**Background**

An integrator of finishing cells is re-equipping a foundry where castings are still held against abrasive belts by hand. It needs a robotic belt sanding station: a floor stand with two powered belts, and a six-axis arm that holds the work to them. The same station will go to other sites with other fixtures. The integrator supplies the fence, dust extraction, control cabinets and air service unit.

**Goals**

- Payload 165 kg at the flange. The first castings weigh up to 50 kg with their fixture, centred on the flange's axis 125 mm ahead of it.
- Reach of at least 2.3 m from the arm's vertical axis to the wrist centre.
- Contact force set by electrical command: up to 1,112 N with the site's supplies at their highest, and at least 700 N with them at their lowest. It must hold while the surface wanders through 30 mm.
- Contact up to 250 mm ahead of the flange and 300 mm off its axis.
- 12.3 kW of motor power for the belts, and a belt speed of at least 33 m/s.
- Belts changed from the side without tools, and steered from outside the fence.
- Belts at rest within 2 s of a stop, still on their wheels.

**Constraints**

- 60 stations a year.
- The stand's bay is 1.8 m by 0.8 m. Its floor anchors take 13.72 mm holes on 457.2 x 254 mm.
- No lift over 1.5 t.
- Tool flange ISO 9409-1-125-6-M10.
- Stocked consumables: 102 x 3,353 mm belts and 508 x 102 mm contact tyres.
- Amplifiers of 480 V for the belts and 200 V for the arm. Air at 5.5 to 6.9 bar in 6 mm tube.
- Two shifts indoors, in abrasive metal dust that must not reach guides, gears or live contacts.
- The maker is a general machine builder with machining, sheet metal, welding, finishing and electrical assembly. Its suppliers cover castings, forgings, extrusions, mouldings, gears and heat treatment.

**Design reasoning**

## What sanding asks of both machines

The payload weighs 165 x 9.81 = 1,619 N. I run the 508 mm wheels at 1,400 rpm, which gives 37 m/s. At that speed 12.3 kW is 84 N m, or 84 / 0.254 = 331 N of drag. With 1,112 N of contact force, the work feels 1,160 N in all.

## Where the give belongs

The compliance could sit at the arm's flange or under the belts. At the flange, the weight of the work would enter the contact force and change with every pose. At full payload that weight exceeds the contact force itself. I therefore put the whole belt head on a level slide. Wheels and idlers ride on the same carriage, so belt tension stays inside the head.

Two low-friction cylinders of 32.5 mm bore give 166 N a bar: 830 N at 5 bar, and 1,112 N at 6.7 bar. Each rod pushes through a coupling that floats 0.75 mm each way, so that only the two size 20 rails guide the carriage. The free stroke is 36 mm. Rubber bumpers take the 830 N x 0.036 m = 30 J of a free run at 5 bar; at 1,112 N it is 40 J. The cylinders' push during the squeeze has to be added, and the stop tested. The carriage is an inverted tub over the guides. It clears a rim by 0.3 mm, and purge air leaves through that gap.

## One motor between two belts

The arm works one belt at a time. Two motors would each need the full 12.3 kW, so both wheels share one shaft and one motor. A motor on the shaft's end would add about 280 mm to a stand that is already 706 mm wide, and the bay allows 800 mm. The motor lies between the walls instead and drives through a toothed belt, from 36 teeth to 54. Its 56 N m become 84 N m at the wheels.

The head is a folded 3 mm steel tray. Sheet that thin cannot hold bearings, so a 20 mm aluminium plate on each side carries the housings. Three aluminium beams across the floor lead the walls' load into the carriage.

The shaft is 42CrMo4. Its weakest section is the 38 mm step, 60 mm from the belt's middle: (1,112 + 754) N x 60 mm / 5,387 mm³ = 21 MPa in bending. Tripled by the sharp step, it is still far below this steel's 300 MPa or so in rotating bending.

## Belts that slip off sideways

Wheels and idlers overhang outward, and whatever reaches out to hold them lies inside the belt's loop. A 40 mm air cylinder tensions each belt with 754 N at 6 bar. A hand valve draws the idler back 25 mm, which frees about 50 mm of belt.

A guide rod beside each cylinder keeps the idler from turning. It would carry dust into an open bore, so a ring with a scraper and a seal closes the bore at each end. The front mouth lies 60 mm behind the barrel's face. When a belt breaks, the rod's tail comes to 56 mm, so it never leaves the front seal.

To steer a belt, its idler must tilt. Each cylinder rolls about its own axis in bronze bushes, so tension acts along the tilt's axis and hardly opposes it. A self-locking 24 V actuator moves a 90 mm lever by 5 mm each way, or 3.2 degrees.

## A spring to carry the arm

The shoulder stands 312 mm out, the lower arm is 1,075 mm long, and the wrist centre lies 1,300 mm from the elbow. With the lower arm at its 76 degree limit, the reach is 312 + 1,043 + 1,300 = 2,655 mm.

- **J1** resists the contact force at the farther belt, 2.02 m away: 2,250 N m. Its motor gives 22 x 184 x 0.8 = 3,200 N m.
- **J2** carries an estimated 9 kN m at full stretch. Its motor gives 30 x 217 x 0.8 = 5,200 N m, so it fails alone. A larger drive would hold the load, but a spring balancer takes most of it without power: 25.6 kN x 0.225 m = 5.8 kN m. That leaves 3.2 kN m for the motor.
- **J3** carries an estimated 3.75 kN m with the payload on the flange, and 4.4 kN m at the wrist's full moment. It gives 22 x 257 x 0.8 = 4,520 N m.

Cycloidal reducers carry the links on their own angular bearings. Each case and carrier has a pilot and one diamond dowel, and the screws carry the torque by friction.

## A wrist without motors or cables

The three wrist motors weigh 65 kg. At the wrist they would add 65 x 9.81 x 1.30 = 830 N m to J3, which has only 770 N m to spare with the payload on the flange. They sit at the elbow and drive three concentric shafts. Bevel gears turn the corner at J5, and spur gears carry J6 past it. No cable enters the wrist, and lip seals close its grease rooms.

At the worst contact point, J4 and J5 see at most 1,160 N x 0.553 m + 490 N x 0.34 m = 810 N m from contact and casting, against a rating of 921. J6 sees 1,160 N x 0.3 m = 350 N m against 461. By their ratios alone the motors could give about 2,200, 2,050 and 690 N m on the three axes, so they do not set these limits.

## Making sixty a year

Seven arm links are sand-cast: base and turret in grey iron, the rest in ductile iron. Welded boxes would need thick rings added for every reducer seat, while a casting includes them. It asks for cores, rounded edges and 3 mm of stock on machined faces. Both seats in the lower arm are milled in one set-up, which keeps J2 and J3 parallel. The forearm's 11 mm wall carries an estimated 2.2 kN m at full payload: 2,200,000 / 117,000 mm³ = 19 MPa, under a tenth of any ductile iron's yield point.

The pedestal is a welded S235 tube between laser-cut plates. Slide parts are milled from 6061, and flat parts are laser-cut, with seats and threads added. Spur gears are hobbed in 16MnCr5, case-hardened, ground in the bore and honed by a gear cutter.

Motors, reducers, bevel pairs, balancer, rails, cylinders, valves, tyres and bearings are bought.

## Harness and air

The arm's harness rises through an 85 mm pipe in J1 and enters the lower arm on the axis of J2, so it twists there without changing length. At J3 it makes a rolling loop. Clamps hold it on both sides of each of these joints. The pipe also lets dust into the base, so the arm's sockets are not only IP65 outside when plugged, but potted at the back once wired.

Line air splits ahead of the force regulator. A stop vents only the slide. The tensioners keep their air behind a check valve, so the belts stay taut while the wheels run down.

## Building and servicing

The J1 reducer, turret and base go together upside down and are then turned over by eyebolts. J2, lower arm, balancer, elbow, shafts, forearm and wrist follow. The J5 and J6 bevel pinions are shimmed on the bench and slide in as one pack.

The stand grows upward from pedestal to slide to tray. Wheels and belts come last, so they also come off first. Most grease plugs can be reached from outside; the outlets of J2 and J3 and four plugs in the yoke lie behind screwed covers.

## Check against the brief

- **Payload 165 kg:** to be tested. The static torques of J1 and J2 are covered. J3's 3% at the wrist's full moment rests on an estimate, so its load must be calculated from the final weights before release.
- **Reach 2.3 m:** met, 2,655 mm. Paths to the farther belt are to be tested in the cell.
- **Contact force:** 1,112 N at 6.7 bar and 910 N at 5.5 bar by piston area. Friction and the regulator's pressure loss are to be tested. They may take only 0.2 bar at the highest supply, or the bore must grow.
- **Following 30 mm:** the travel is met, 36 mm; how evenly the force holds over it is to be tested.
- **Contact point:** met, 810 of 921 N m and 350 of 461 N m.
- **Power and belt speed:** met, 12.3 kW and 37 m/s.
- **Belt change without tools:** met, a hand valve frees about 50 mm of belt. **Steering from outside:** the actuators are there; their effect is to be tested.
- **Stop in 2 s:** to be tested, as is whether the belts stay on their wheels. An estimated 16.7 kJ at 168 N m takes 1.4 s.
- **Bay:** met, 706 mm wide, and 1,606 mm long with an idler run fully out.
- **Lift:** met, 1,170 kg for the arm and 272 kg for the stand.
- **Anchors, flange, consumables and supplies:** met: 13.72 mm holes on 457.2 x 254 mm, six M10 on 125 mm, the stocked belts and tyres, 480 and 200 V, 6 mm tube.
- **Dust:** not met. The head's junction box is IP66, its backshells are IP67, and the arm's sockets are IP65 when plugged. But the motors, tracking actuators, belt sensors and force regulator have no stated rating, nor have the head's three sockets when plugged, nor has the arm's battery box, which opens into the base through a 12 mm hole. Before release these must be bought dust-tight (IP6X), and the hole must be sealed round the battery's lead. The tray is open at both ends, so the toothed belt also needs a closed guard. The bores of the tensioners' guide rods have a scraper and a seal at both ends. These and the other seals are to be tested.
- **Two shifts:** bearing and gear life are to be calculated, then tested.
- **60 a year:** not shown. The processes need little tooling beyond casting patterns and drill jigs, but the machining hours must be added up.

Weak spots remain at J4 and J5. J4's reducer is small for its rating, which its maker must confirm before release, and its 15 M8 carrier screws hold 15 x 30 kN x 0.12 x 38 mm = 2.05 kN m. Slipping could work them loose under a hanging load, so the controller limits J4 to 2.05 / 1.2 = 1.7 kN m, which slows its quickest turns and stops.

If the power fails, only the brake stops J4, through a ratio of 81 x 70 / 45 = 126. The same motor at J3 needs a brake of at least 4,400 / 257 = 17 N m, which here would load the screws with 17 x 126 / 0.8 = 2.7 kN m. J4's motor therefore has a brake of 8 to 10.5 N m. It holds at least 8 x 126 = 1,008 N m against the rated 921, and puts at most 10.5 x 126 / 0.8 = 1,654 N m on the screws. Whether it keeps within this band, and how far J4 runs on, is to be tested.

J5 still has the same motor as J3. Through a ratio of 75 x 70 / 45 = 116.7, its brake would load the carrier screws with 17 x 116.7 / 0.8 = 2.5 kN m, but these 12 M8 screws hold only 12 x 30 kN x 0.12 x 52 mm = 2.25 kN m. Before release J5 must therefore get J4's motor. Its brake holds at least 8 x 116.7 = 933 N m there against the rated 921, and puts at most 10.5 x 116.7 / 0.8 = 1,531 N m on the screws. The model still lacks this change, and how far J5 then runs on is to be tested. Both brakes must also hold the yoke's own weight, which these sums still lack and which must be worked out first. The diamond dowels also rely on only 0.02 mm of interference, of which an H7 hole can take 0.018; their shanks must be matched to the holes.

design.py (build123d, millimetres) builds the pieces and their assembly, and ends with product, the parts list, where each made piece names the folder of its shop programs. Its other words: bodies: what moves as one, the first standing still; joins: how the copies of a body hold; joints: a tree, each at 0 in the pose drawn; stops: copies that meet at the end of a range; loops: pins that close a linkage; couples: gears, screws, belts and cables; cables: drawn only; order: each copy with the way it comes from, and how far; show: about six seconds of the product at work; stands: false if it is held, hung or bolted down; mounted: what a wall, door or bench holds; yearly: how many are made in a year; spec: the ratings, loads, sizes and flows of such a product; drives: what moves each axis; tools: tool points with their payload. Part 1 of 7:

FILE: design.py
"""Robotic belt sanding station: a twin-belt servo stand on a compliant slide, and the six-axis arm that holds the work to it."""

import functools
import math
from collections import namedtuple

from build123d import *


X, Y, Z = Vector(1, 0, 0), Vector(0, 1, 0), Vector(0, 0, 1)
SIDES = {"near": -1, "far": 1}
PITCH = {3: 0.5, 4: 0.7, 5: 0.8, 6: 1, 8: 1.25, 10: 1.5, 12: 1.75, 16: 2, 20: 2.5}  # ISO coarse threads
CLEAR = {3: 3.4, 4: 4.5, 5: 5.5, 6: 6.6, 8: 9, 10: 11, 12: 13.5, 16: 17.5}
TAP_DRILL = {3: 2.5, 4: 3.3, 5: 4.2, 6: 5, 8: 6.8, 10: 8.5, 12: 10.2, 16: 14, 20: 17.5}
POINT = 0.3  # length of a drill's point, in diameters
PORT_D, SUPPLY_D, PORT_PITCH = 10, 12, 1  # air ports, M10x1 and M12x1
LEAD_IN, BEARING_FIT, KEYED_PLAY, PILOT_PLAY = 1, 0.02, 0.02, 0.14
CLINCH_HOLE, WASHER_T = 8.7, 2  # M6 self-clinching nut; ISO 7089 M10
KEYWAY = {6: 2.8, 10: 3.3, 14: 3.8}  # DIN 6885: depth in the hub for each width of key
REAM_STOCK, SPOT, SHIM_T = 0.2, 2, 0.5  # left by the drill; depth of a spot face; a shim as drawn
SPOT_FACE = {12: 22, 16: 28}
SMALL_DOWEL, MID_DOWEL, LARGE_DOWEL = (8, 16), (10, 20), (12, 24)  # ISO 2338 m6, in holes reamed H7
DIAMOND_LAND, DIAMOND_PLAY, DIAMOND_PRESS = 1, 0.05, 0.02  # lands and play of a diamond dowel's head, and the interference of its shank
DIAMOND_SHANK, DIAMOND_HEAD = 1.5, 0.5  # their lengths beyond half a round dowel: the shank is pressed home, and the head ends short of its hole's floor
GREASE_PLUG, SMALL_PLUG, CLIP_T = (8, 10), (6, 6), 3
UNION_L, SEAL_PRESS, SNAP_T = 20, 0.1, 1.5
SnapRing = namedtuple("SnapRing", "d inside depth width")  # for a bore or a shaft of d; depth of the groove, and width of the wire


def shrink(d):
    """Interference of a hub or housing that goes on hot: twice the scatter of its ground or bored fit."""
    return round(min(0.032 + d / 2000, 0.09), 2)


# ---------------------------------------------------------------- features
def at_x(x):
    return Plane.YZ.offset(x)


def at_y(y):
    """Sketches here read (x, z)."""
    return Plane.XZ.offset(-y)


def at_z(z):
    return Plane.XY.offset(z)


def facing(point, normal):
    return Plane(origin=point, z_dir=normal)


def circle_of(count, radius, start=0):
    return [(radius * math.cos(math.radians(start + 360 * k / count)), radius * math.sin(math.radians(start + 360 * k / count))) for k in range(count)]


def corners(a, b, centre=(0, 0)):
    return [(centre[0] + i * a, centre[1] + j * b) for i in (-1, 1) for j in (-1, 1)]


def around(centre, points):
    return [(centre[0] + a, centre[1] + b) for a, b in points]


def on_x(x, points):
    return [(x, a, b) for a, b in points]


def on_y(y, points):
    return [(a, y, b) for a, b in points]


def on_z(z, points):
    return [(a, b, z) for a, b in points]


def outline(*points):
    """A closed outline through corners (a, b) or (a, b, radius)."""
    with BuildSketch() as sketch:
        turning = sum(p[0] * q[1] - q[0] * p[1] for p, q in zip(points, points[1:] + points[:1]))
        Polygon(*[p[:2] for p in points[:: 1 if turning > 0 else -1]], align=None)
        for p in points:
            if len(p) == 3:
                fillet(sketch.vertices().sort_by_distance((p[0], p[1], 0))[0], p[2])
    return sketch.sketch


def span(a0, a1, b0, b1, radius=0):
    """A rectangle between two pairs of limits."""
    return outline(*[(a, b, radius) if radius else (a, b) for a, b in ((a0, b0), (a1, b0), (a1, b1), (a0, b1))])


def disc(centre, radius):
    with BuildSketch() as sketch:
        with Locations(centre):
            Circle(radius)
    return sketch.sketch


def pear(centre, radius, other, other_radius):
    """Two circles and the tangents that join them."""
    way = math.atan2(other[1] - centre[1], other[0] - centre[0])
    lean = math.acos((radius - other_radius) / math.dist(centre, other))
    rim = lambda c, r, a: (c[0] + r * math.cos(a), c[1] + r * math.sin(a))
    with BuildSketch() as sketch:
        with BuildLine():
            ThreePointArc(rim(centre, radius, way + lean), rim(centre, radius, way + math.pi), rim(centre, radius, way - lean))
            Line(rim(centre, radius, way - lean), rim(other, other_radius, way - lean))
            ThreePointArc(rim(other, other_radius, way - lean), rim(other, other_radius, way), rim(other, other_radius, way + lean))
            Line(rim(other, other_radius, way + lean), rim(centre, radius, way + lean))
        make_face()
    return sketch.sketch


def slab(shape, axis, start, end, mode=Mode.ADD, taper=0):
    """Extrudes a flat shape along an axis, from start to end."""
    plane = at_x(start) if axis == X else at_y(start) if axis == Y else at_z(start)
    extrude(plane * shape, amount=abs(end - start), dir=axis * math.copysign(1, end - start), taper=taper, mode=mode)


def rounded_slab(shape, axis, start, end, radius, both=False, mode=Mode.ADD, taper=0):
    """A slab of a casting: the edges at its end, or at both ends, are rounded."""
    with BuildPart(mode=Mode.PRIVATE) as block:
        slab(shape, axis, start, end, taper=taper)
        ends = block.faces().sort_by(Axis((0, 0, 0), axis * (start - end)))
        fillet([edge for face in (ends[0], ends[-1])[: 1 + both] for edge in face.edges()], radius)
    add(block.part, mode=mode)


def half_section(points):
    """The section of a round piece from corners (diameter, z) or (diameter, z, chamfer); a negative chamfer is a radius."""
    flat, out = [Vector(p[0] / 2, p[1]) for p in points], []
    for k, p in enumerate(points):
        if len(p) == 3 and p[2] > 0:
            out += [tuple(flat[k] + (flat[n % len(flat)] - flat[k]).normalized() * p[2])[:2] for n in (k - 1, k + 1)]
        else:
            out.append((p[0] / 2, p[1], -p[2]) if len(p) == 3 else (p[0] / 2, p[1]))
    return outline(*out)


def turned(points, origin=(0, 0, 0), axis=Z, mode=Mode.ADD):
    """Revolves a half section about an axis through origin."""
    plane = facing(origin, axis)
    revolve(plane * (Plane.XZ * half_section(points)), Axis(origin, axis), mode=mode)


def rod(d, start, end, origin=(0, 0, 0), axis=Z, mode=Mode.ADD):
    add(Solid.make_cylinder(d / 2, abs(end - start), facing(Vector(origin) + axis * min(start, end), axis)), mode=mode)


def seat(d, depth, mouth, way):
    """A bored seat with its lead-in, from the mouth along way."""
    turned([(0, 0), (d + 2 * LEAD_IN, 0), (d, LEAD_IN), (d, depth), (0, depth)], mouth, way, Mode.SUBTRACT)


def bored(points, way, profile):
    tool = Solid.revolve((Plane.XZ * half_section(profile)).face(), 360, Axis.Z)
    add([facing(p, way).location * tool for p in points], mode=Mode.SUBTRACT)


def drilled(points, way, d, depth):
    add([Solid.make_cylinder(d / 2, depth, facing(p, way)) for p in points], mode=Mode.SUBTRACT)


def tapped(points, way, d, depth):
    """Blind threads, with the tap drill three pitches deeper."""
    core, floor = TAP_DRILL[d], depth + 3 * PITCH[d]
    bored(points, way, [(0, 0), (d, 0), (d, depth), (core, depth), (core, floor), (0, floor + POINT * core)])


def counterbored(points, way, d, depth, bore, bore_depth):
    bored(points, way, [(0, 0), (bore, 0), (bore, bore_depth), (CLEAR[d], bore_depth), (CLEAR[d], depth), (0, depth)])


def dowelled(points, way, dowel):
    """Blind reamed holes, each for one half of a dowel."""
    d, depth, core = dowel[0], dowel[1] / 2 + 1, dowel[0] - REAM_STOCK
    bored(points, way, [(0, 0), (d, 0), (d, depth), (core, depth), (core, depth + 0.5), (0, depth + 0.5 + POINT * core)])


def grease_ports(points, way, depth):
    """Passages that are tapped at the mouth, for a plug or a nipple."""
    d, length = GREASE_PLUG
    bored(points, way, [(0, 0), (d, 0), (d, length + 2), (TAP_DRILL[d], length + 2), (TAP_DRILL[d], depth), (0, depth)])


def countersunk(points, way, d, depth):
    """For ISO 10642 heads."""
    bored(points, way, [(0, 0), (2.24 * d, 0), (CLEAR[d], (2.24 * d - CLEAR[d]) / 2), (CLEAR[d], depth), (0, depth)])


def thread(d, start, end, male=False, pitch=None):
    return {"male": male, "d": d, "pitch": pitch or PITCH[d], "from": list(start), "to": list(end)}


def threads(points, way, d, depth, pitch=None):
    return [thread(d, p, Vector(p) + way * depth, pitch=pitch) for p in points]


# ---------------------------------------------------------------- standard parts
@functools.cache
def make_screw(kind, d, length):
    """The origin is the middle of the face that bears on the work, or of the top of a countersunk head; the shank points to -z."""
    head = {3: 5.5, 4: 7, 5: 8.5, 6: 10, 8: 13, 10: 16, 12: 18, 16: 24}[d]
    key = {3: 2.5, 4: 3, 5: 4, 6: 5, 8: 6, 10: 8, 12: 10, 16: 14}[d]
    with BuildPart() as screw:
        if kind == "ISO4762":
            turned([(0, -length), (d, -length, 0.5), (d, 0), (head, 0), (head, d, d / 10), (0, d)])
            with BuildSketch(at_z(d)):
                RegularPolygon(key / 2, 6, major_radius=False)
            extrude(amount=-0.55 * d, mode=Mode.SUBTRACT)
        elif kind == "ISO10642":
            turned([(0, -length), (d, -length, 0.5), (d, -0.62 * d), (2.24 * d, 0), (0, 0)])
            with BuildSketch():
                RegularPolygon(0.3 * d, 6, major_radius=False)
            extrude(amount=-0.44 * d, mode=Mode.SUBTRACT)
        else:  # DIN 6921 hexagon flange screw
            turned([(0, -length), (d, -length, 0.5), (d, 0), (2.3 * d, 0), (2.3 * d, 1), (head, 2), (0, 2)])
            with BuildSketch():
                RegularPolygon(head / 2, 6, major_radius=False)
            extrude(amount=d)
    return screw.part


def make_set_screw(d, length):
    """ISO 4026; the origin is the middle of its top face."""
    with BuildPart() as screw:
        turned([(0, -length), (d, -length, 0.6), (d, 0), (0, 0)])
        with BuildSketch():
            RegularPolygon(d / 4, 6, major_radius=False)
        extrude(amount=-d / 2, mode=Mode.SUBTRACT)
    return screw.part


def make_shoulder_screw(shoulder):
    """ISO 7379, 8 shoulder and M6 thread; the origin is under the head."""
    with BuildPart() as screw:
        turned([(0, -shoulder - 11), (6, -shoulder - 11, 0.5), (6, -shoulder), (7.96, -shoulder), (7.96, 0), (13, 0), (13, 5.5, 0.5), (0, 5.5)])
        with BuildSketch(at_z(5.5)):
            RegularPolygon(2, 6, major_radius=False)
        extrude(amount=-3, mode=Mode.SUBTRACT)
    return screw.part


def make_nut(d, flats, height):
    with BuildPart() as nut:
        with BuildSketch():
            RegularPolygon(flats / 2, 6, major_radius=False)
            Circle(d / 2, mode=Mode.SUBTRACT)
        extrude(amount=height)
    return nut.part


def make_ring(bore, outside, width):
    with BuildPart() as ring:
        turned([(bore, 0, 0.5), (outside, 0, 0.5), (outside, width, 0.5), (bore, width, 0.5)])
    return ring.part


def make_washer(bore, outside, thickness):
    with BuildPart() as washer:
        turned([(bore, 0), (outside, 0), (outside, thickness), (bore, thickness)])
    return washer.part


def make_shaft_seal(bore, outside, width):
    """Radial lip seal, DIN 3760; its closed side stands on z = 0."""
    wall = (outside - bore) / 3
    with BuildPart() as seal:
        turned([(bore + wall / 2, 0), (outside + SEAL_PRESS, 0, 0.3), (outside + SEAL_PRESS, width, 0.3), (outside - wall, width), (outside - wall, 0.4 * width), (bore + wall, 0.4 * width), (bore + wall, width - 0.5),
                (bore, width - 0.5), (bore, 0.6 * width)])
    return seal.part


def snap_groove(ring):
    """The diameter of a snap ring's groove."""
    return ring.d + 2 * ring.depth * (1 if ring.inside else -1)


def make_snap_ring(ring):
    """Flat wire without lugs, as it lies in its groove."""
    root = snap_groove(ring)
    free = root + 2 * ring.width * (-1 if ring.inside else 1)
    with BuildPart() as part:
        turned([(root, 0), (free, 0), (free, SNAP_T), (root, SNAP_T)])
        slab(span(0, ring.d, -2, 2), Z, 0, SNAP_T, Mode.SUBTRACT)
    return part.part


def ring_groove(ring, z):
    mouth = ring.d + (-1 if ring.inside else 1)
    turned([(mouth, z), (snap_groove(ring), z), (snap_groove(ring), z + SNAP_T), (mouth, z + SNAP_T)], mode=Mode.SUBTRACT)


def make_cone_screw(d, length):
    """ISO 4027; the origin is the middle of its top face."""
    with BuildPart() as screw:
        turned([(0, -length), (d / 4, -length), (d, 3 * d / 8 - length), (d, 0), (0, 0)])
        with BuildSketch():
            RegularPolygon(d / 4, 6, major_radius=False)
        extrude(amount=-d / 2, mode=Mode.SUBTRACT)
    return screw.part


def make_grease_union():
    """Straight compression union for 8 mm tube; its thread points to -z."""
    with BuildPart() as union:
        rod(GREASE_PLUG[0], -8, 0)
        with BuildSketch():
            RegularPolygon(6.5, 6, major_radius=False)
        extrude(amount=UNION_L)
        rod(5.5, -8, UNION_L, mode=Mode.SUBTRACT)
        rod(8.1, 8, UNION_L, mode=Mode.SUBTRACT)
    return union.part


def make_dowel(d, length):
    """The origin is at one end."""
    with BuildPart() as dowel:
        turned([(0, 0), (d, 0, d / 10), (d, length, d / 10), (0, length)])
    return dowel.part


def make_diamond_dowel(d, length):
    """For the holes of a round dowel; the origin is in the joint's face. Four flats, at 30 degrees to y, leave two lands on its head."""
    shank, head, slope = d + DIAMOND_PRESS, d - DIAMOND_PLAY, math.tan(math.radians(30))
    low, high = -length / 2 - DIAMOND_SHANK, length / 2 + DIAMOND_HEAD
    half = (DIAMOND_LAND + slope * math.sqrt(head**2 - DIAMOND_LAND**2)) / 2
    with BuildPart() as dowel:
        turned([(0, low), (shank, low, 0.6), (shank, 0), (head, 0), (head, high, d / 10), (0, high)])
        with BuildSketch():
            Circle(d)
            add(outline((half, 0), (0, half / slope), (-half, 0), (0, -half / slope)), mode=Mode.SUBTRACT)
        extrude(amount=high, mode=Mode.SUBTRACT)
    return dowel.part


def make_clinch_nut():
    with BuildPart() as nut:
        turned([(6, -0.9), (CLINCH_HOLE, -0.9), (CLINCH_HOLE, 0), (11, 0), (11, 4), (6, 4)])
    return nut.part


def make_o_ring(bore, cord):
    with BuildPart() as ring:
        Torus((bore + cord) / 2, cord / 2)
    return ring.part


def ball_track(bearing):
    bore, outside, width = bearing
    return round(bore + 0.32 * (outside - bore), 1)


def ball_row(bearing, play=0):
    """The balls of the larger bearings, drawn as a ring that runs in the inner ring's groove."""
    track, middle = ball_track(bearing), bearing[2] / 2
    return [(track - 3 - play, middle - 3 - play), (track + 1, middle - 3 - play), (track + 1, middle + 3 + play), (track - 3 - play, middle + 3 + play)]


def make_inner_ring(bearing):
    bore, track, width = bearing[0], ball_track(bearing), bearing[2]
    with BuildPart() as ring:
        turned([(bore, 0, 0.5), (track, 0, 0.5), (track, width, 0.5), (bore, width, 0.5)])
        if bore > 25:
            turned(ball_row(bearing, 0.05), mode=Mode.SUBTRACT)
    return ring.part


def make_outer_ring(bearing):
    """With its balls and seals, which stand back from the faces."""
    bore, outside, width = bearing
    track, lip = ball_track(bearing) + 0.1, outside - 0.3 * (outside - bore)
    with BuildPart() as ring:
        turned([(track, 0.3), (lip, 0.3), (lip, 0), (outside, 0, 0.5), (outside, width, 0.5), (lip, width), (lip, width - 0.3), (track, width - 0.3)])
        if bore > 25:
            turned(ball_row(bearing))
    return ring.part


def make_bush(bore, outside, flange):
    """Flanged bronze bush, ISO 4379; the origin is under the flange."""
    with BuildPart() as bush:
        turned([(bore, -BAR_T), (outside, -BAR_T, 0.5), (outside, 0), (flange, 0), (flange, BUSH_FLANGE), (bore, BUSH_FLANGE, 0.5)])
    return bush.part


def make_key(key):
    """DIN 6885 A, lying along z with its back toward +x."""
    width, height, length = key
    with BuildPart() as part:
        with BuildSketch(Plane.YZ):
            SlotOverall(length, width, rotation=90)
        extrude(amount=height)
    return part.part


def make_air_elbow(port=PORT_D):
    """Push-in elbow for 6 mm tube; the tube leaves along +x."""
    with BuildPart() as elbow:
        rod(port, -6, 0)
        with BuildSketch():
            RegularPolygon(port / 2 + 1.5, 6, major_radius=False)
        extrude(amount=6)
        rod(11, 6, 22)
        rod(12, -6, 20, (0, 0, ELBOW_REACH), X)
        rod(4, -6, ELBOW_REACH + 1, mode=Mode.SUBTRACT)
        rod(6.1, 0, 20, (0, 0, ELBOW_REACH), X, Mode.SUBTRACT)
    return elbow.part


def make_air_branch():
    """Push-in Y fitting for two 6 mm tubes, which leave along +z."""
    with BuildPart() as branch:
        rod(PORT_D, -6, 0)
        with BuildSketch():
            RegularPolygon(6.5, 6, major_radius=False)
        extrude(amount=6)
        with BuildSketch(at_z(6)):
            SlotCenterToCenter(2 * BRANCH_X, 12)
        extrude(amount=BRANCH_H - 6)
        rod(4, -6, 11, mode=Mode.SUBTRACT)
        rod(4, -BRANCH_X, BRANCH_X, (0, 0, 11), X, Mode.SUBTRACT)
        push_in([(s * BRANCH_X, 0, BRANCH_H) for s in (-1, 1)], -Z, BRANCH_H - 11)
    return branch.part


def push_in(points, way, depth=12):
    """Ports that grip a 6 mm tube."""
    drilled(points, way, 6.1, depth)


def make_block_socket():
    """Bulkhead housing of size 24B with its coded insert; it comes through the panel toward -z."""
    with BuildPart() as socket:
        slab(span(-70, 70, -21.5, 21.5, 4), Z, 0, 4)
        slab(span(-60, 60, -21, 21, 4), Z, 4, 28)
        slab(span(-52, 52, -17, 17, 2), Z, -BLOCK_SOCKET_BACK, 0)
        slab(span(-54, 54, -17, 17, 2), Z, 12, 28, Mode.SUBTRACT)
        drilled(on_z(0, BLOCK_SOCKET_HOLES), Z, CLEAR[4], 4)
    return socket.part


def make_socket(d):
    """Keyed circular panel socket; it comes through the panel toward -z."""
    with BuildPart() as socket:
        turned([(0, -16), (d, -16, 1), (d, 0), (d + 11, 0), (d + 11, 4), (d + 3, 4), (d + 3, 20, 1), (d - 3, 20), (d - 3, 6), (0, 6)])
        slab(span(d / 2 - 3.5, d / 2 - 0.5, -1.5, 1.5), Z, 6, 20)
    return socket.part


def backshell_top(d):
    return BACKSHELLS[d][1] + 16


def make_backshell(d):
    """It screws onto a socket's thread, down to the lock nut; its gland seals and grips the cable. That of the power socket has a second gland, toward -y, for the earth lead."""
    cable, room, nut = BACKSHELLS[d]
    with BuildPart() as shell:
        turned([(0, nut), (d + 6, nut), (d + 6, room + 3, 3), (cable + 10, room + 3), (cable + 10, backshell_top(d), 2), (0, backshell_top(d))])
        if d == POWER_SOCKET_D:
            rod(12, 0, d / 2 + 15, (0, 0, EARTH_GLAND_Z), -Y)
            rod(4.1, 0, d / 2 + 15, (0, 0, EARTH_GLAND_Z), -Y, Mode.SUBTRACT)
        rod(d, 0, room, mode=Mode.SUBTRACT)
        rod(cable + 0.1, 0, backshell_top(d), mode=Mode.SUBTRACT)
    return shell.part


def make_gland(d):
    """Cable gland; its thread points to -z."""
    flats, neck, dome, length, bore = {12: (15, 12, 16.8, 22, 6.5), 16: (19, 15.2, 21.3, 25, 10)}[d]
    with BuildPart() as gland:
        turned([(0, -8), (d, -8), (d, 0), (neck, 0), (neck, 5.5), (dome, 5.5), (dome, length - 6), (neck, length), (0, length)])
        with BuildSketch():
            RegularPolygon(flats / 2, 6, major_radius=False)
        extrude(amount=3.5)
        rod(bore, -8, length, mode=Mode.SUBTRACT)
    return gland.part


def clip_eye(d):
    """The middle of the bundle in a clip."""
    return -d / 2 - 12, 0, d / 2 + CLIP_T


def make_cable_clip(d):
    """Rubber-lined clip, DIN 3016; the origin is on its seat, under the screw, and the bundle runs along y."""
    with BuildPart() as clip:
        rod(d + 2 * CLIP_T, -10, 10, clip_eye(d), Y)
        slab(span(clip_eye(d)[0], 9, -10, 10, 2), Z, 0, CLIP_T - 0.5)
        rod(d, -10, 10, clip_eye(d), Y, Mode.SUBTRACT)
        rod(CLEAR[6], 0, CLIP_T, mode=Mode.SUBTRACT)
    return clip.part


def make_earth_lug():
    """Crimped ring terminal; its barrel points to +x."""
    with BuildPart() as lug:
        slab(pear((0, 0), 6, (16, 0), 2.5), Z, 0, LUG_SHEET)
        rod(6, 10, 20, (0, 0, 3), X)
        rod(4.1, 10, 20, (0, 0, 3.2), X, Mode.SUBTRACT)
        rod(6.4, 0, LUG_SHEET, mode=Mode.SUBTRACT)
    return lug.part


def make_grommet(hole, wall):
    with BuildPart() as grommet:
        turned([(hole - 10, -2.5), (hole + 2, -2.5, -1), (hole + 2, 0), (hole, 0), (hole, wall), (hole + 8, wall), (hole + 8, wall + 2.5, -1), (hole - 10, wall + 2.5)])
    return grommet.part


Motor = namedtuple("Motor", "square corner length flange pilot bolt bolt_circle shaft shaft_length key cap cap_length")


MOTOR_COLLAR = 5  # the shoulder of each shaft, from the mounting face


def tip_thread(motor):
    return 6 if motor.shaft > 30 else 5


def octagon(square, corner):
    a, b = square / 2, square / 2 - corner
    return outline((a, -b), (a, b), (b, a), (-b, a), (-a, b), (-a, -b), (-b, -a), (b, -a))


def motor_bolts(motor):
    return circle_of(4, motor.bolt_circle / 2, 45)


def power_plug(motor):
    """The mouth of the keyed plug for the phases and the brake, toward +x."""
    return motor.square / 2 + 18, 0, 45 - motor.length


def encoder_plug(motor):
    return motor.cap / 2 + 12, 0, -motor.length - 22


def make_stator(motor):
    """Frame and windings. The origin is on the mounting face, and the shaft points to +z."""
    with BuildPart() as stator:
        slab(octagon(motor.square, motor.corner), Z, -motor.length, -motor.flange)
        slab(octagon(motor.square, 6), Z, -motor.flange, 0)
        rod(motor.pilot - 0.05, 0, 3)
        rod(28, 0, power_plug(motor)[0], (0, 0, power_plug(motor)[2]), X)
        rod(0.55 * motor.square + 1, -motor.length + 12, -motor.flange - 15, mode=Mode.SUBTRACT)
        rod(motor.shaft + 0.1, -motor.length, 3, mode=Mode.SUBTRACT)
        drilled(on_z(0, motor_bolts(motor)), -Z, CLEAR[motor.bolt], motor.flange)
    return stator.part


def fitted_key(fit, start, end):
    slab(span(0, fit.shaft / 2 + KEYWAY[fit.key] - 0.3, -fit.key / 2, fit.key / 2), Z, start, end)


def make_rotor(motor):
    """Magnet drum, and keyed shaft with a shoulder and a tapped end."""
    with BuildPart() as rotor:
        turned([(0, -motor.length - 12), (motor.shaft, -motor.length - 12), (motor.shaft, motor.shaft_length, 1), (0, motor.shaft_length)])
        rod(0.55 * motor.square, -motor.length + 60, -motor.flange - 15.1)
        rod(motor.shaft + 12, 3.1, MOTOR_COLLAR)
        fitted_key(motor, 12, motor.shaft_length - 3)
        drilled([(0, 0, motor.shaft_length)], -Z, tip_thread(motor), 18)
    return rotor.part


def make_brake(motor):
    """Spring-applied brake inside the frame, behind the drum."""
    with BuildPart() as brake:
        rod(0.55 * motor.square + 1, -motor.length + 12, -motor.length + 59.9)
        rod(motor.shaft + 0.1, -motor.length, 0, mode=Mode.SUBTRACT)
    return brake.part


def make_encoder(motor):
    with BuildPart() as encoder:
        turned([(0, -motor.length - motor.cap_length), (motor.cap, -motor.length - motor.cap_length, 4), (motor.cap, -motor.length), (0, -motor.length)])
        rod(16, 0, encoder_plug(motor)[0], (0, 0, encoder_plug(motor)[2]), X)
        rod(motor.shaft + 0.1, -motor.length - 12.1, 0, mode=Mode.SUBTRACT)
    return encoder.part


def keyed_bore(fit, start, end, bore=None):
    rod(bore or fit.shaft + KEYED_PLAY, start, end, mode=Mode.SUBTRACT)
    slab(span(0, fit.shaft / 2 + KEYWAY[fit.key], -fit.key / 2, fit.key / 2), Z, start, end, Mode.SUBTRACT)


def key_floor(d, key):
    return d / 2 - 0.6 * key[1]


def key_slot(d, key, z):
    """A closed slot in a shaft that lies along z, open toward +x."""
    with BuildSketch() as slot:
        SlotOverall(key[2], key[0], rotation=90)
    slab(Pos(0, z) * slot.sketch, X, key_floor(d, key), d, Mode.SUBTRACT)

# ================================================================ the belt stand
# Pedestal
PLATE_L, PLATE_W, PLATE_T, PLATE_R = 508, 304.8, 12, 25.4
ANCHORS, ANCHOR_D = corners(228.6, 127), 13.72
COLUMN_L, COLUMN_W, COLUMN_H, COLUMN_R = 304.8, 203.2, 809, 22
COLUMN_WALL = 9.5
PEDESTAL_H = COLUMN_H + 2 * PLATE_T
FOOT_HOLES = [*ANCHORS, (ANCHORS[-1][0], 0)]
FORCE_REGULATOR_Z, FORCE_PORT_X = 745, 36
FORCE_REGULATOR_HOLES = [(-20, -30), (20, 30)]
FORCE_OUTLET, LINE_OUTLET, FORCE_EXHAUST = (FORCE_PORT_X, -25, 0), (FORCE_PORT_X, 0, 23), (FORCE_PORT_X, 0, -23)  # regulated air, air at line pressure, and the vent
PILOT_CAP, PILOT_CAP_TOP, PILOT_CAP_LOW, PILOT_CAP_HALF = (62, 100), 21, -26, 21
ELBOW_REACH, BRANCH_X, BRANCH_H = 16, 6, 28

# Compliance slide
STROKE, OVERTRAVEL = 36, 16  # pistons, runners and wiper have room for a bumper that is squeezed to half its height
FOOT_L, FOOT_W, FOOT_T = 500, 296, 12
BODY_L, BODY_W, BODY_H = 390, 280, 71
BODY_HOLES, BODY_THREAD, BODY_PINS = [(x, y) for x in (-170, 0, 170) for y in (-122, 122)], 21, [(-125, 122), (125, -122)]  # screwed from under the foot; the round dowel takes the bumpers' blows
WELL_W, WELL_FLOOR, WELL_END, MANIFOLD_X, WELL_WALL, WELL_R = 144, 10, 183, 134, 16, 11
RAIL_Y, RAIL_L, RAIL_W, RAIL_H, RAIL_SEAT = 100, 340, 20, 17.5, 1  # size 20 profile rail
RAIL_HOLES = range(-150, 151, 60)
RUNNER_X, RUNNER_L, RUNNER_W, GUIDE_H = 96, 77, 44, 30
RUNNER_HOLES, RUNNER_THREAD, RUNNER_SINK = corners(18, 16), 6, 9.5
RUNNERS = corners(RUNNER_X, RAIL_Y)
CARRIAGE_L, CARRIAGE_W, CARRIAGE_H, CARRIAGE_DECK, SKIRT = 524, 302, 55, 24, 8
CARRIAGE_Z = BODY_H - RAIL_SEAT + GUIDE_H  # its underside, above the body's
SEAL_GAP, SEAL_RIM_Y = 0.3, 132  # a rim round the guides ends just under the carriage: it rubs on nothing, and the purge air leaves over it at 1.6 m/s
SEAL_RIM_TOP = CARRIAGE_Z - SEAL_GAP
BLOCK_X, BLOCK_T, BLOCK_W, BLOCK_Z = -37, 30, 120, 14
BLOCK_FACES = {s: BLOCK_X + s * BLOCK_T / 2 for s in (-1, 1)}
BLOCK_HOLES = [(BLOCK_X, y) for y in (-40, 0, 40)]
BUMPER_D, BUMPER_H, BUMPER_STUD = 40, 32, 8  # it takes the 30 J of a free stroke at 5 bar in 12
CHAMBER = {s: face + s * (BUMPER_H + STROKE / 2) for s, face in BLOCK_FACES.items()}
WELLS = [(-WELL_END, CHAMBER[-1] - WELL_WALL), (CHAMBER[-1], CHAMBER[1]), (CHAMBER[1] + WELL_WALL, MANIFOLD_X)]
ROD_WAY = [CHAMBER[s] + s * (WELL_WALL + WELL_R) for s in (-1, 1)]
FORCE_Y, FORCE_Z, FORCE_BORE, FORCE_BARREL, FORCE_L, FORCE_PISTON_L = 32, 37, 32.5, 38, 150, 12  # two bores give 166 N a bar
FORCE_HOLES = circle_of(3, 25, 90)
COUPLING_D, COUPLING_SINK, COUPLING_L, COUPLING_STUD, COUPLING_FLOAT = 21, 15, 27, 14, 0.75  # a floating joint on each rod leaves the guiding to the rails alone
COUPLING_X, ROD_STUD = BLOCK_FACES[1] - COUPLING_SINK, (8, 10)
POT_X, POT_Y, POT_Z, POT_L = -169, FORCE_Y, 22, 82
POT_HOLES = [(POT_X - 6, POT_Y - 10), (POT_X - 6, POT_Y + 10)]
PURGE_PORT, SUPPLY_PORT = (100, FORCE_Z), (150, FORCE_Z)
FORCE_INLET, FORCE_CHAMBER = SUPPLY_PORT[0] - BODY_L / 2, (8 - FORCE_L, 8 - FORCE_L + FORCE_PISTON_L + STROKE + 2 * OVERTRAVEL)  # along the cylinder
FORCE_LAND, FORCE_STEP, FORCE_PLAY, SEAL_RAMP = 40, FORCE_INLET - 7, 0.2, 30  # the bore is stepped, so that no O-ring rubs over the cross drilling
SEAL_CORD, SEAL_GROOVE = 2.5, 3.3
FORCE_SEALS = {"Barrel seal": (FORCE_BARREL - 4, FORCE_INLET - 13), "Land seal": (FORCE_LAND - 4, FORCE_INLET + 9)}  # bore and place; squeezed 20 %
SLIDE_CABLE = (-32, 37)
BEAM_X, BEAM_L, BEAM_W, BEAM_T = (-225, -70, 225), 370, 76, 20  # three beams on the tray's floor carry its walls to the carriage
BEAM_HOLES, BEAM_END_HOLES = [(0, -130), (0, 130)], corners(22, 172)  # down into the carriage; up through the floor, beside the walls
HEAD_HOLES, FLOOR_HOLES = ([p for x in BEAM_X for p in around((x, 0), holes)] for holes in (BEAM_HOLES, BEAM_END_HOLES))
SLIDE = Pos(0, 0, PEDESTAL_H + FOOT_T)
HEAD = SLIDE * Pos(0, 0, CARRIAGE_Z + CARRIAGE_DECK)

# Head; heights count from the tray's underside
TRAY_FRONT, TRAY_REAR, TRAY_W, TRAY_H, TRAY_T, TRAY_LIP = -266, 810, 382, 257, 3, 24
INSIDE = TRAY_W / 2 - TRAY_T
COVER_T, COVER_LIP = 2, 22
SHAFT_X, SHAFT_Z, BELT_Y = -190, 122, 286
CHEEK_T, CHEEK_REAR, CHEEK_LOW, CHEEK_HIGH = 20, 130, 3, 253
CHEEK_Y = TRAY_W / 2 + CHEEK_T
CHEEK_HOLES = [(-240, 45), (-240, 226), (-90, 45), (-90, 226), (-10, SHAFT_Z)]
FRONT_T, FRONT_W, FRONT_H = 6, 426, 254
FRONT_HOLES = [(s * (CHEEK_Y - CHEEK_T / 2), 20 + 67 * k) for s in (-1, 1) for k in range(4)]
LIP_HOLES = [(-165, 243), (165, 243)]
COVER_Y, COVER_FIRST, COVER_PITCH = 178, -255, 211
LIP_SCREWS = [(COVER_FIRST + COVER_PITCH * k, s * COVER_Y) for s in (-1, 1) for k in range(5)]
POWER_SOCKET_D, SOCKET_D = 40, 25
BACKSHELLS, EARTH_GLAND_Z = {POWER_SOCKET_D: (14, 44, TRAY_T + 6), SOCKET_D: (9, 28, TRAY_T + 5)}, 30  # the largest cable, the top of the room for the cores, and the top of the lock nut
HEAD_SOCKETS = [(340, -70), (340, 0), (340, 70)]  # motor power, resolver, signals
HEAD_AIR, CHECK_D, CHECK_L, CHECK_HEAD = (620, -130), 14, 24, 10  # a check valve in the floor keeps the belts taut if the air fails
BOARD_AT, BOARD_L, BOARD_W, BOARD_T, BOARD_RISE = (650, 20), 130, 90, 1.6, 10
BOARD_R, BOARD_HOLES = 3, [(x, s * 40) for x in (-60, 0, 60) for s in (-1, 1)]
TERMINALS = {"signals": (-54, 0), **{f"{side} {what}": (x, s * 34) for side, s in SIDES.items() for what, x in (("actuator", -24), ("break", 18), ("tension", 42))}}
JUNCTION_L, JUNCTION_W, JUNCTION_H, JUNCTION_WALL, JUNCTION_BOSS, LID_T = 200, 150, 45, 4, 9, 4  # the board's dust-tight box
JUNCTION_LUGS, LID_HOLES = corners(JUNCTION_L / 2 + 10, 50), corners(JUNCTION_L / 2 - 7, JUNCTION_W / 2 - 7)
GLAND_Z = JUNCTION_BOSS + BOARD_RISE + BOARD_T + 5
GLANDS = {name: (16, (-JUNCTION_L / 2, y, GLAND_Z), -X) if name == "signals" else (12, (x, math.copysign(JUNCTION_W / 2, y), GLAND_Z), Y * math.copysign(1, y))
          for name, (x, y) in TERMINALS.items()}  # one in line with each terminal
EARTH_STUD, LUG_SHEET = (280, -130), 0.7

# Wheel drive
MAIN_BEARING = (45, 85, 19)  # 6209
HOUSING_D, HOUSING_FLANGE, HOUSING_T, HOUSING_SEAT = 110, 150, 12, 4
HOUSING_HOLES = circle_of(4, 65, 45)
SHAFT_BAR, SHAFT_MIDDLE, SHAFT_END, SHAFT_HALF, CENTRE_HOLE = 55, 52, 38, 346, 10
WAVE_WASHER = (74, 84, 2)  # at its fitted height, behind the far bearing; it takes up the tray's tolerance
SHOULDER_Y = {s: CHEEK_Y + HOUSING_SEAT - MAIN_BEARING[2] - WAVE_WASHER[2] * (s > 0) for s in (-1, 1)}
MAIN_SEAT, MAIN_SEAT_END = MAIN_BEARING[0] + 0.01, CHEEK_Y + HOUSING_T + 3  # k5
WHEEL_HUB, MOTOR_HUB, HUB_WALL = (20, 8), (12, 6), 16  # length and set screw of the pulleys' hubs
WHEEL_KEY, WHEEL_KEY_AT, PULLEY_KEY = (10, 8, 50), 13, (16, 10, 45)
TOOTH_PITCH, WHEEL_TEETH, MOTOR_TEETH, DRIVE_BELT_W, DRIVE_BELT_Y = 8, 54, 36, 36, -157  # HTD 8M, 888 long
KEYWAYS = [(SHAFT_END, WHEEL_KEY, -BELT_Y - WHEEL_KEY_AT), (SHAFT_MIDDLE, PULLEY_KEY, DRIVE_BELT_Y), (SHAFT_END, WHEEL_KEY, BELT_Y + WHEEL_KEY_AT)]
MOTOR_X, MOTOR_Z, MOTOR_FACE = 73, 127, -109
BELT_MOTOR = Motor(192, 54, 250, 18, 180, 12, 215, 38, 70, 10, 100, 35)
MOTOR_PLATE_T, MOTOR_PLATE_W, SPACER_L, SPACER_T, SPACER_Z, SLOT = 15, 200, 110, 20, 108, 6
SPACER_W = INSIDE + MOTOR_FACE - MOTOR_PLATE_T
MOUNT_HOLES, MOTOR_PLATE_HOLES = corners(40, SPACER_Z), corners(18, SPACER_Z)

# Contact wheels; z counts outward from the belt's middle
WHEEL_D, WHEEL_W, RIM_D, RIM_BORE, RIM_SEAT, RIM_WEB = 508, 102, 482, 452, 430, (-7, 5)
DISC_D, DISC_BACK, DISC_FACE, RING_BORE, RING_PILOT, RING_T = 448, -15, 13, 344, 343.2, 12
RING_HOLES = circle_of(6, 204)
ADAPTER_D, ADAPTER_FLANGE, ADAPTER_FACE = 100, 154, 25
ADAPTER_HOLES, BUSH_HOLES, JACKING_HOLES = circle_of(6, 65, 30), circle_of(3, 42, 60), circle_of(3, 42)
TAPER_D, TAPER = 71.4, 1 / 16  # QD bush, size SK
BUSH_D, BUSH_BACK, BUSH_FACE = 98, 29, 42
BUSH_SET_SCREW = (0, -BUSH_D / 2, (BUSH_BACK + BUSH_FACE) / 2)
BELT_T, BELT_BACK = 1, 2.6

# Tension and tracking
AXIS_Z, BAR_T, EAR_R = 211, 20, 30
BULKHEAD_X, BULKHEAD_LOW, FRAME_TOP = 472, 62, 249
FRONT_BAR_X, REAR_BAR_X = BULKHEAD_X + BAR_T, TRAY_REAR - BAR_T
NOTCHES, NOTCH_Z = [(FRONT_BAR_X - 0.5, FRONT_BAR_X + BAR_T + 0.5), (REAR_BAR_X - 0.5, TRAY_REAR)], AXIS_Z - EAR_R - 0.5
BULKHEAD_SIDE = [(BULKHEAD_X + BAR_T / 2, z) for z in (77, 159.5, 242)]
FRONT_BAR_HOLES = corners(165, 16, (0, AXIS_Z))
BAR_TOP_HOLES = {"front": (-130, 0, 130), "rear": (-COVER_Y, 0, COVER_Y)}
STRUT_L, STRUT_W, STRUT_LOW = 24, 16, 66
STRUT_SIDE = [(REAR_BAR_X - STRUT_L / 2, z) for z in (78, 242)]
STRUT_HOLES = [(s * (INSIDE - STRUT_W / 2), z) for s in (-1, 1) for z in (195, 225)]
PIVOT_BUSH, NOSE_BUSH, BUSH_FLANGE = (20.05, 26, 32), (38.05, 46, 54), 1.9
BARREL_X, BARREL_L, BARREL_A, TENSION_BORE, ROD_D, NOSE_L = FRONT_BAR_X + BAR_T + 2, 272, 58, 40, 25, 30  # the nose has 2 of end float in its bush
PIVOT_END = -BAR_T - 2.3  # an end washer locates the barrel on the front bush alone, with 0.4 of play
RETRACT, EXTEND, PISTON_L = 25, 100, 30
GUIDE_D, GUIDE_Y, GUIDE_L, GUIDE_STUD = 12, 48, 372, 14
GUIDE_BORE, GUIDE_SEAL = (60, BARREL_L - 11), (GUIDE_D, 20, 7)  # along the barrel; the rod's tail comes to 56 when a belt breaks, and so never leaves the front seal
GUIDE_MOUTHS = [((x, GUIDE_Y, 0), way) for x, way in zip(GUIDE_BORE, (X, -X))]
FORK_X, FORK_BASE, FORK_W, FORK_ARM, FORK_H = 842, 22, 130, 12, 46
IDLER_X, IDLER_D, IDLER_CROWN, IDLER_BEARING = 948, 152.4, 0.6, (25, 52, 15)  # 6205
IDLER_HUB, IDLER_SEAT, IDLER_RIM = 26, 11, IDLER_D - 11
IDLER_BOSS, IDLER_WEB, IDLER_BLEND = 74, 8, 5  # each dish is sunk round the hub, down to a web
LEVER_X, LEVER_ARM, LEVER_GAP, LEVER_CHEEK = 532, 90, 16, 9
LEVER_HOLES = [(0, -14), (0, 14)]
TRACK_Y, TRACK_STROKE = 20, 5
CLEVIS_W, CLEVIS_H = 68, 60
CLEVIS_T = LEVER_X - LEVER_GAP / 2 - FRONT_BAR_X
CLEVIS_HOLES = [(0, -20), (0, 20)]
GROMMET_D, GROMMETS = 24, [(550, AXIS_Z), (748, AXIS_Z)]
BREAK_SENSOR = (10, BARREL_A / 2, 0)  # it loses the guide rod's tail once the rod has run out 54
TENSION_SENSOR_Y, TENSION_SENSOR_L, TENSION_SENSOR_TIP = BELT_Y - 40, 45, FORK_X - RETRACT - 2  # it sees the fork when that is drawn back
BARREL_PORTS = {"out": (36, -BARREL_A / 2, 0), "back": (170, -BARREL_A / 2, 0)}
VALVE_PLATE_X, VALVE_PLATE_L, VALVE_PLATE_T, VALVE_PLATE_Z = 290, 150, 12, 236
VALVE_PLATE_SIDE = [(x, VALVE_PLATE_Z + VALVE_PLATE_T / 2) for x in (303, 355)]
VALVE_X, VALVE_Y, VALVE_PIVOT, VALVE_THROW = 404, 76, 6, 30
VALVE_HOLES = [(-24, 0), (24, 0)]
HOSE_HOLES = [(-VALVE_Y, AXIS_Z), (VALVE_Y, AXIS_Z)]
VALVE_FACE, VALVE_PORTS = 30, {"out": -34, "supply": -25, "back": -16}
REGULATOR_Y, REGULATOR_Z, GAUGE_X, GAUGE_D = 57, 210, 735, 42
REGULATOR_L, REGULATOR_INLET = 75, (-22, 0, -21)


def make_floor_plate():
    with BuildPart() as plate:
        with BuildSketch():
            RectangleRounded(PLATE_L, PLATE_W, PLATE_R)
            with Locations(*ANCHORS):
                Circle(ANCHOR_D / 2, mode=Mode.SUBTRACT)
            Circle(10, mode=Mode.SUBTRACT)  # vents the column for welding and stoving
        extrude(amount=PLATE_T)
    return plate.part


def make_column():
    with BuildPart() as column:
        with BuildSketch():
            RectangleRounded(COLUMN_L, COLUMN_W, COLUMN_R)
            offset(amount=-COLUMN_WALL, mode=Mode.SUBTRACT)
        extrude(amount=COLUMN_H)
        drilled([(COLUMN_L / 2, y, FORCE_REGULATOR_Z - PLATE_T + z) for y, z in FORCE_REGULATOR_HOLES], -X, 5, COLUMN_WALL)
    return column.part


def make_top_plate():
    with BuildPart() as plate:
        with BuildSketch():
            RectangleRounded(PLATE_L, PLATE_W, PLATE_R)
        extrude(amount=PLATE_T)
        drilled(on_z(0, FOOT_HOLES), Z, 10, PLATE_T)
    return plate.part


def make_force_regulator():
    """Electro-pneumatic: it holds the contact force that the controller asks for. The origin is on the column's rear face, and filtered air enters from +y."""
    centre, (start, end) = (FORCE_PORT_X, 0, 0), PILOT_CAP
    with BuildPart() as regulator:
        slab(span(-28, 28, -38, 38, 5), X, 0, 6)
        slab(span(-25, 25, -23, 23, 3), X, 6, start)
        slab(span(-PILOT_CAP_HALF, PILOT_CAP_HALF, PILOT_CAP_LOW, PILOT_CAP_TOP, 2), X, start, end)
        for s in (-1, 1):  # the cap's screws lie in notches at its corners
            for z, inward in ((PILOT_CAP_TOP, -1), (PILOT_CAP_LOW, 1)):
                slab(span(s * (PILOT_CAP_HALF - 7), s * PILOT_CAP_HALF, z, z + 7 * inward), X, start + 6, end, Mode.SUBTRACT)
                rod(5.5, start + 6, start + 9, (0, s * (PILOT_CAP_HALF - 3.5), z + 3.5 * inward), X)
        slab(span(end - 17, end - 5, -12, 12, 1), Z, PILOT_CAP_TOP, PILOT_CAP_TOP - 1, Mode.SUBTRACT)  # the window of the pressure display
        for y in (-8, 0, 8):  # its keys
            rod(5, PILOT_CAP_TOP, PILOT_CAP_TOP + 1, (end - 25, y, 0))
        turned([(0, PILOT_CAP_HALF), (12, PILOT_CAP_HALF), (12, PILOT_CAP_HALF + 14), (9, PILOT_CAP_HALF + 14), (9, PILOT_CAP_HALF + 4), (0, PILOT_CAP_HALF + 4)], (end - 16, 0, -3), Y)  # keyed M12 socket for the cabinet's cable
        rod(20, 25, 50, centre, Y)
        rod(8, -25, 50, centre, Y, Mode.SUBTRACT)
        drilled([FORCE_OUTLET], Y, PORT_D, 8)
        drilled([LINE_OUTLET], -Z, PORT_D, LINE_OUTLET[2])
        drilled([FORCE_EXHAUST], Z, PORT_D, 8)
        drilled(on_x(0, FORCE_REGULATOR_HOLES), X, CLEAR[5], 6)
    return regulator.part


def make_silencer():
    """Porous; its thread points to -z."""
    with BuildPart() as silencer:
        turned([(5, -6), (PORT_D, -6), (PORT_D, 0), (22, 0, 1), (22, 49, 1), (0, 49), (0, 44), (14, 44), (14, 4), (5, 4)])
    return silencer.part


def make_check_valve():
    """Bulkhead type, with a push-in port at each end; air passes toward -z only, and the button lets it off for service."""
    with BuildPart() as valve:
        rod(CHECK_D, -CHECK_L, 0)
        with BuildSketch():
            RegularPolygon(8.5, 6, major_radius=False)
        extrude(amount=CHECK_HEAD)
        rod(5, 0, 12, (0, 0, CHECK_HEAD / 2), X)
        rod(4, -CHECK_L, CHECK_HEAD, mode=Mode.SUBTRACT)
        push_in([(0, 0, CHECK_HEAD)], -Z)
        push_in([(0, 0, -CHECK_L)], Z)
    return valve.part


def make_slide_foot():
    with BuildPart() as foot:
        with BuildSketch():
            RectangleRounded(FOOT_L, FOOT_W, 20)
        extrude(amount=FOOT_T)
        drilled(on_z(0, FOOT_HOLES), Z, CLEAR[10], FOOT_T)
        countersunk(on_z(0, BODY_HOLES), Z, 8, FOOT_T)
        drilled(on_z(0, BODY_PINS), Z, MID_DOWEL[0], FOOT_T)
    return foot.part


def force_holes():
    return [(s * FORCE_Y + a, FORCE_Z + b) for s in (-1, 1) for a, b in FORCE_HOLES]

def make_slide_body():
    with BuildPart() as body:
        slab(span(-BODY_L / 2, BODY_L / 2, -BODY_W / 2, BODY_W / 2), Z, 0, SEAL_RIM_TOP)
        slab(span(-WELL_END, WELL_END, -SEAL_RIM_Y, SEAL_RIM_Y, WELL_R), Z, BODY_H, SEAL_RIM_TOP, Mode.SUBTRACT)
        with BuildSketch(at_z(WELL_FLOOR)):  # three wells, joined by the ways of the rods
            add([span(x0, x1, -WELL_W / 2, WELL_W / 2, WELL_R) for x0, x1 in WELLS])
            add([span(*ROD_WAY, s * FORCE_Y - WELL_R, s * FORCE_Y + WELL_R) for s in (-1, 1)])
        extrude(amount=BODY_H, mode=Mode.SUBTRACT)
        with BuildSketch(at_z(BODY_H - RAIL_SEAT)):
            with Locations((0, -RAIL_Y), (0, RAIL_Y)):
                SlotCenterToCenter(RAIL_L, RAIL_W + 0.1)
        extrude(amount=RAIL_SEAT, mode=Mode.SUBTRACT)
        tapped(on_z(0, BODY_HOLES), Z, 8, BODY_THREAD)
        dowelled(on_z(0, BODY_PINS), Z, MID_DOWEL)
        tapped([(x, s * RAIL_Y, BODY_H - RAIL_SEAT) for s in (-1, 1) for x in RAIL_HOLES], -Z, 5, 13)
        drilled(on_z(0, POT_HOLES), Z, 4, WELL_FLOOR)
        for s in (-1, 1):
            mouth, land, barrel = (BODY_L / 2, s * FORCE_Y, FORCE_Z), FORCE_LAND + FORCE_PLAY, FORCE_BARREL + FORCE_PLAY
            ramp, end = (land - barrel) / 2 / math.tan(math.radians(SEAL_RAMP)), BODY_L / 2 - MANIFOLD_X
            turned([(0, 0), (2 * land - barrel, 0), (land, ramp), (land, -FORCE_STEP), (barrel, ramp - FORCE_STEP), (barrel, end), (0, end)], mouth, -X, Mode.SUBTRACT)
        tapped(on_x(BODY_L / 2, force_holes()), -X, 4, 12)
        drilled(on_y(-BODY_W / 2, [PURGE_PORT]), Y, PORT_D - PORT_PITCH, (BODY_W - WELL_W) / 2)
        drilled(on_y(-BODY_W / 2, [SUPPLY_PORT]), Y, SUPPLY_D - PORT_PITCH, BODY_W / 2 + FORCE_Y)  # through one cylinder's bore into the other's
        for port, d in ((PURGE_PORT, PORT_D), (SUPPLY_PORT, SUPPLY_D)):
            drilled(on_y(-BODY_W / 2, [port]), Y, d, 9)
        drilled(on_x(-BODY_L / 2, [SLIDE_CABLE]), X, 12, BODY_L / 2 - WELL_END)
    return body.part


def make_sensor_socket():
    """M12 socket for the potentiometer."""
    with BuildPart() as socket:
        turned([(5, -10), (12, -10, 0.5), (12, 0), (17, 0), (17, 4), (12, 4), (12, 14), (9, 14), (9, 4), (5, 4)])
    return socket.part


def make_rail():
    with BuildPart() as rail:
        slab(outline((-10, 0), (10, 0), (10, 7), (7.5, 10), (10, 13), (10, RAIL_H), (-10, RAIL_H), (-10, 13), (-7.5, 10), (-10, 7)), X, -RAIL_L / 2, RAIL_L / 2)
        counterbored([(x, 0, RAIL_H) for x in RAIL_HOLES], -Z, 5, RAIL_H, 9.5, 8.5)
    return rail.part


def make_runner():
    with BuildPart() as runner:
        slab(span(-RUNNER_W / 2, RUNNER_W / 2, 4.5, GUIDE_H), X, -RUNNER_L / 2, RUNNER_L / 2)
        slab(outline((-10.05, 0), (10.05, 0), (10.05, 7), (7.55, 10), (10.05, 13), (10.05, RAIL_H + 0.05), (-10.05, RAIL_H + 0.05), (-10.05, 13), (-7.55, 10), (-10.05, 7)), X, -RUNNER_L, RUNNER_L, Mode.SUBTRACT)
        drilled(on_z(GUIDE_H, RUNNER_HOLES), -Z, 5, RUNNER_THREAD)
    return runner.part


def runner_holes():
    return [(x + a, y + b) for x, y in RUNNERS for a, b in RUNNER_HOLES]


def make_carriage():
    """An inverted tub: its floor closes the body's rim, and its skirt shields the gap. The origin is on its underside."""
    with BuildPart() as carriage:
        with BuildSketch(at_z(CARRIAGE_DECK)):
            RectangleRounded(CARRIAGE_L, CARRIAGE_W, 12)
        extrude(amount=-CARRIAGE_H)
        with BuildSketch():
            RectangleRounded(CARRIAGE_L - 2 * SKIRT, CARRIAGE_W - 2 * SKIRT, WELL_R)
        extrude(amount=-CARRIAGE_H, mode=Mode.SUBTRACT)
        counterbored(on_z(CARRIAGE_DECK, runner_holes()), -Z, 5, CARRIAGE_DECK, 10, RUNNER_SINK)
        counterbored(on_z(CARRIAGE_DECK, BLOCK_HOLES), -Z, 8, CARRIAGE_DECK, 15, 9)
        drilled(on_z(0, HEAD_HOLES), Z, 10, CARRIAGE_DECK)
    return carriage.part


def make_drive_block():
    """It hangs from the carriage, and takes the rods' couplings, the bumpers and the wiper."""
    front, rear = BLOCK_FACES.values()
    with BuildPart() as block:
        slab(span(front, rear, -BLOCK_W / 2, BLOCK_W / 2), Z, BLOCK_Z, CARRIAGE_Z)
        tapped(on_z(CARRIAGE_Z, BLOCK_HOLES), -Z, 8, 18)
        drilled([(front, s * FORCE_Y, FORCE_Z) for s in (-1, 1)], X, 10, BLOCK_T)
        drilled([(rear, s * FORCE_Y, FORCE_Z) for s in (-1, 1)], -X, COUPLING_D + 1, COUPLING_SINK)
        drilled([(front, 0, FORCE_Z)], X, BUMPER_STUD, BLOCK_T)
        tapped([(front, POT_Y, POT_Z)], X, 4, 10)
    return block.part


def make_bumper():
    with BuildPart() as bumper:
        turned([(0, -12), (BUMPER_STUD, -12), (BUMPER_STUD, 0), (BUMPER_D, 0), (BUMPER_D, BUMPER_H, -3), (0, BUMPER_H)])
    return bumper.part


def make_force_cylinder():
    """Low-friction cartridge cylinder, fed between two O-rings and vented at its nose; the origin is under its flange, and the rod points to -z."""
    with BuildPart() as cylinder:
        turned([(0, -FORCE_L), (FORCE_BARREL, -FORCE_L, 1), (FORCE_BARREL, FORCE_STEP), (FORCE_LAND, FORCE_STEP + 2), (FORCE_LAND, 0), (59, 0), (59, 5, 1), (0, 5)])
        for d, z, width in ((FORCE_LAND - 4, FORCE_INLET, 6), *((bore + FORCE_PLAY, z, SEAL_GROOVE) for bore, z in FORCE_SEALS.values())):
            turned([(d, z - width / 2), (FORCE_LAND, z - width / 2), (FORCE_LAND, z + width / 2), (d, z + width / 2)], mode=Mode.SUBTRACT)
        rod(5, -FORCE_BARREL, FORCE_BARREL, (0, 0, FORCE_INLET), X, Mode.SUBTRACT)
        rod(6, FORCE_CHAMBER[1], FORCE_INLET + 3, mode=Mode.SUBTRACT)
        rod(FORCE_BORE, *FORCE_CHAMBER, mode=Mode.SUBTRACT)
        rod(12.1, -FORCE_L, FORCE_CHAMBER[0], mode=Mode.SUBTRACT)
        rod(3, -FORCE_L, FORCE_CHAMBER[0], (0, 11, 0), mode=Mode.SUBTRACT)
        drilled(on_z(0, FORCE_HOLES), Z, CLEAR[4], 5)
    return cylinder.part


FORCE_REACH = BODY_L / 2 - COUPLING_X - COUPLING_L


def make_coupling_shell():
    """Its stud points to -z."""
    end, play = COUPLING_L - 6, 2 * COUPLING_FLOAT
    with BuildPart() as shell:
        turned([(0, -COUPLING_STUD), (10, -COUPLING_STUD, 1), (10, 0), (COUPLING_D, 0, 0.5), (COUPLING_D, COUPLING_SINK), (0, COUPLING_SINK)])
        with BuildSketch(at_z(COUPLING_SINK)):
            RegularPolygon(9.5, 6, major_radius=False)
        extrude(amount=end - COUPLING_SINK)
        turned([(0, end - 11), (15 + play, end - 11), (15 + play, end - 4.95), (12 + play, end - 4.95), (12 + play, end), (0, end)], mode=Mode.SUBTRACT)
    return shell.part
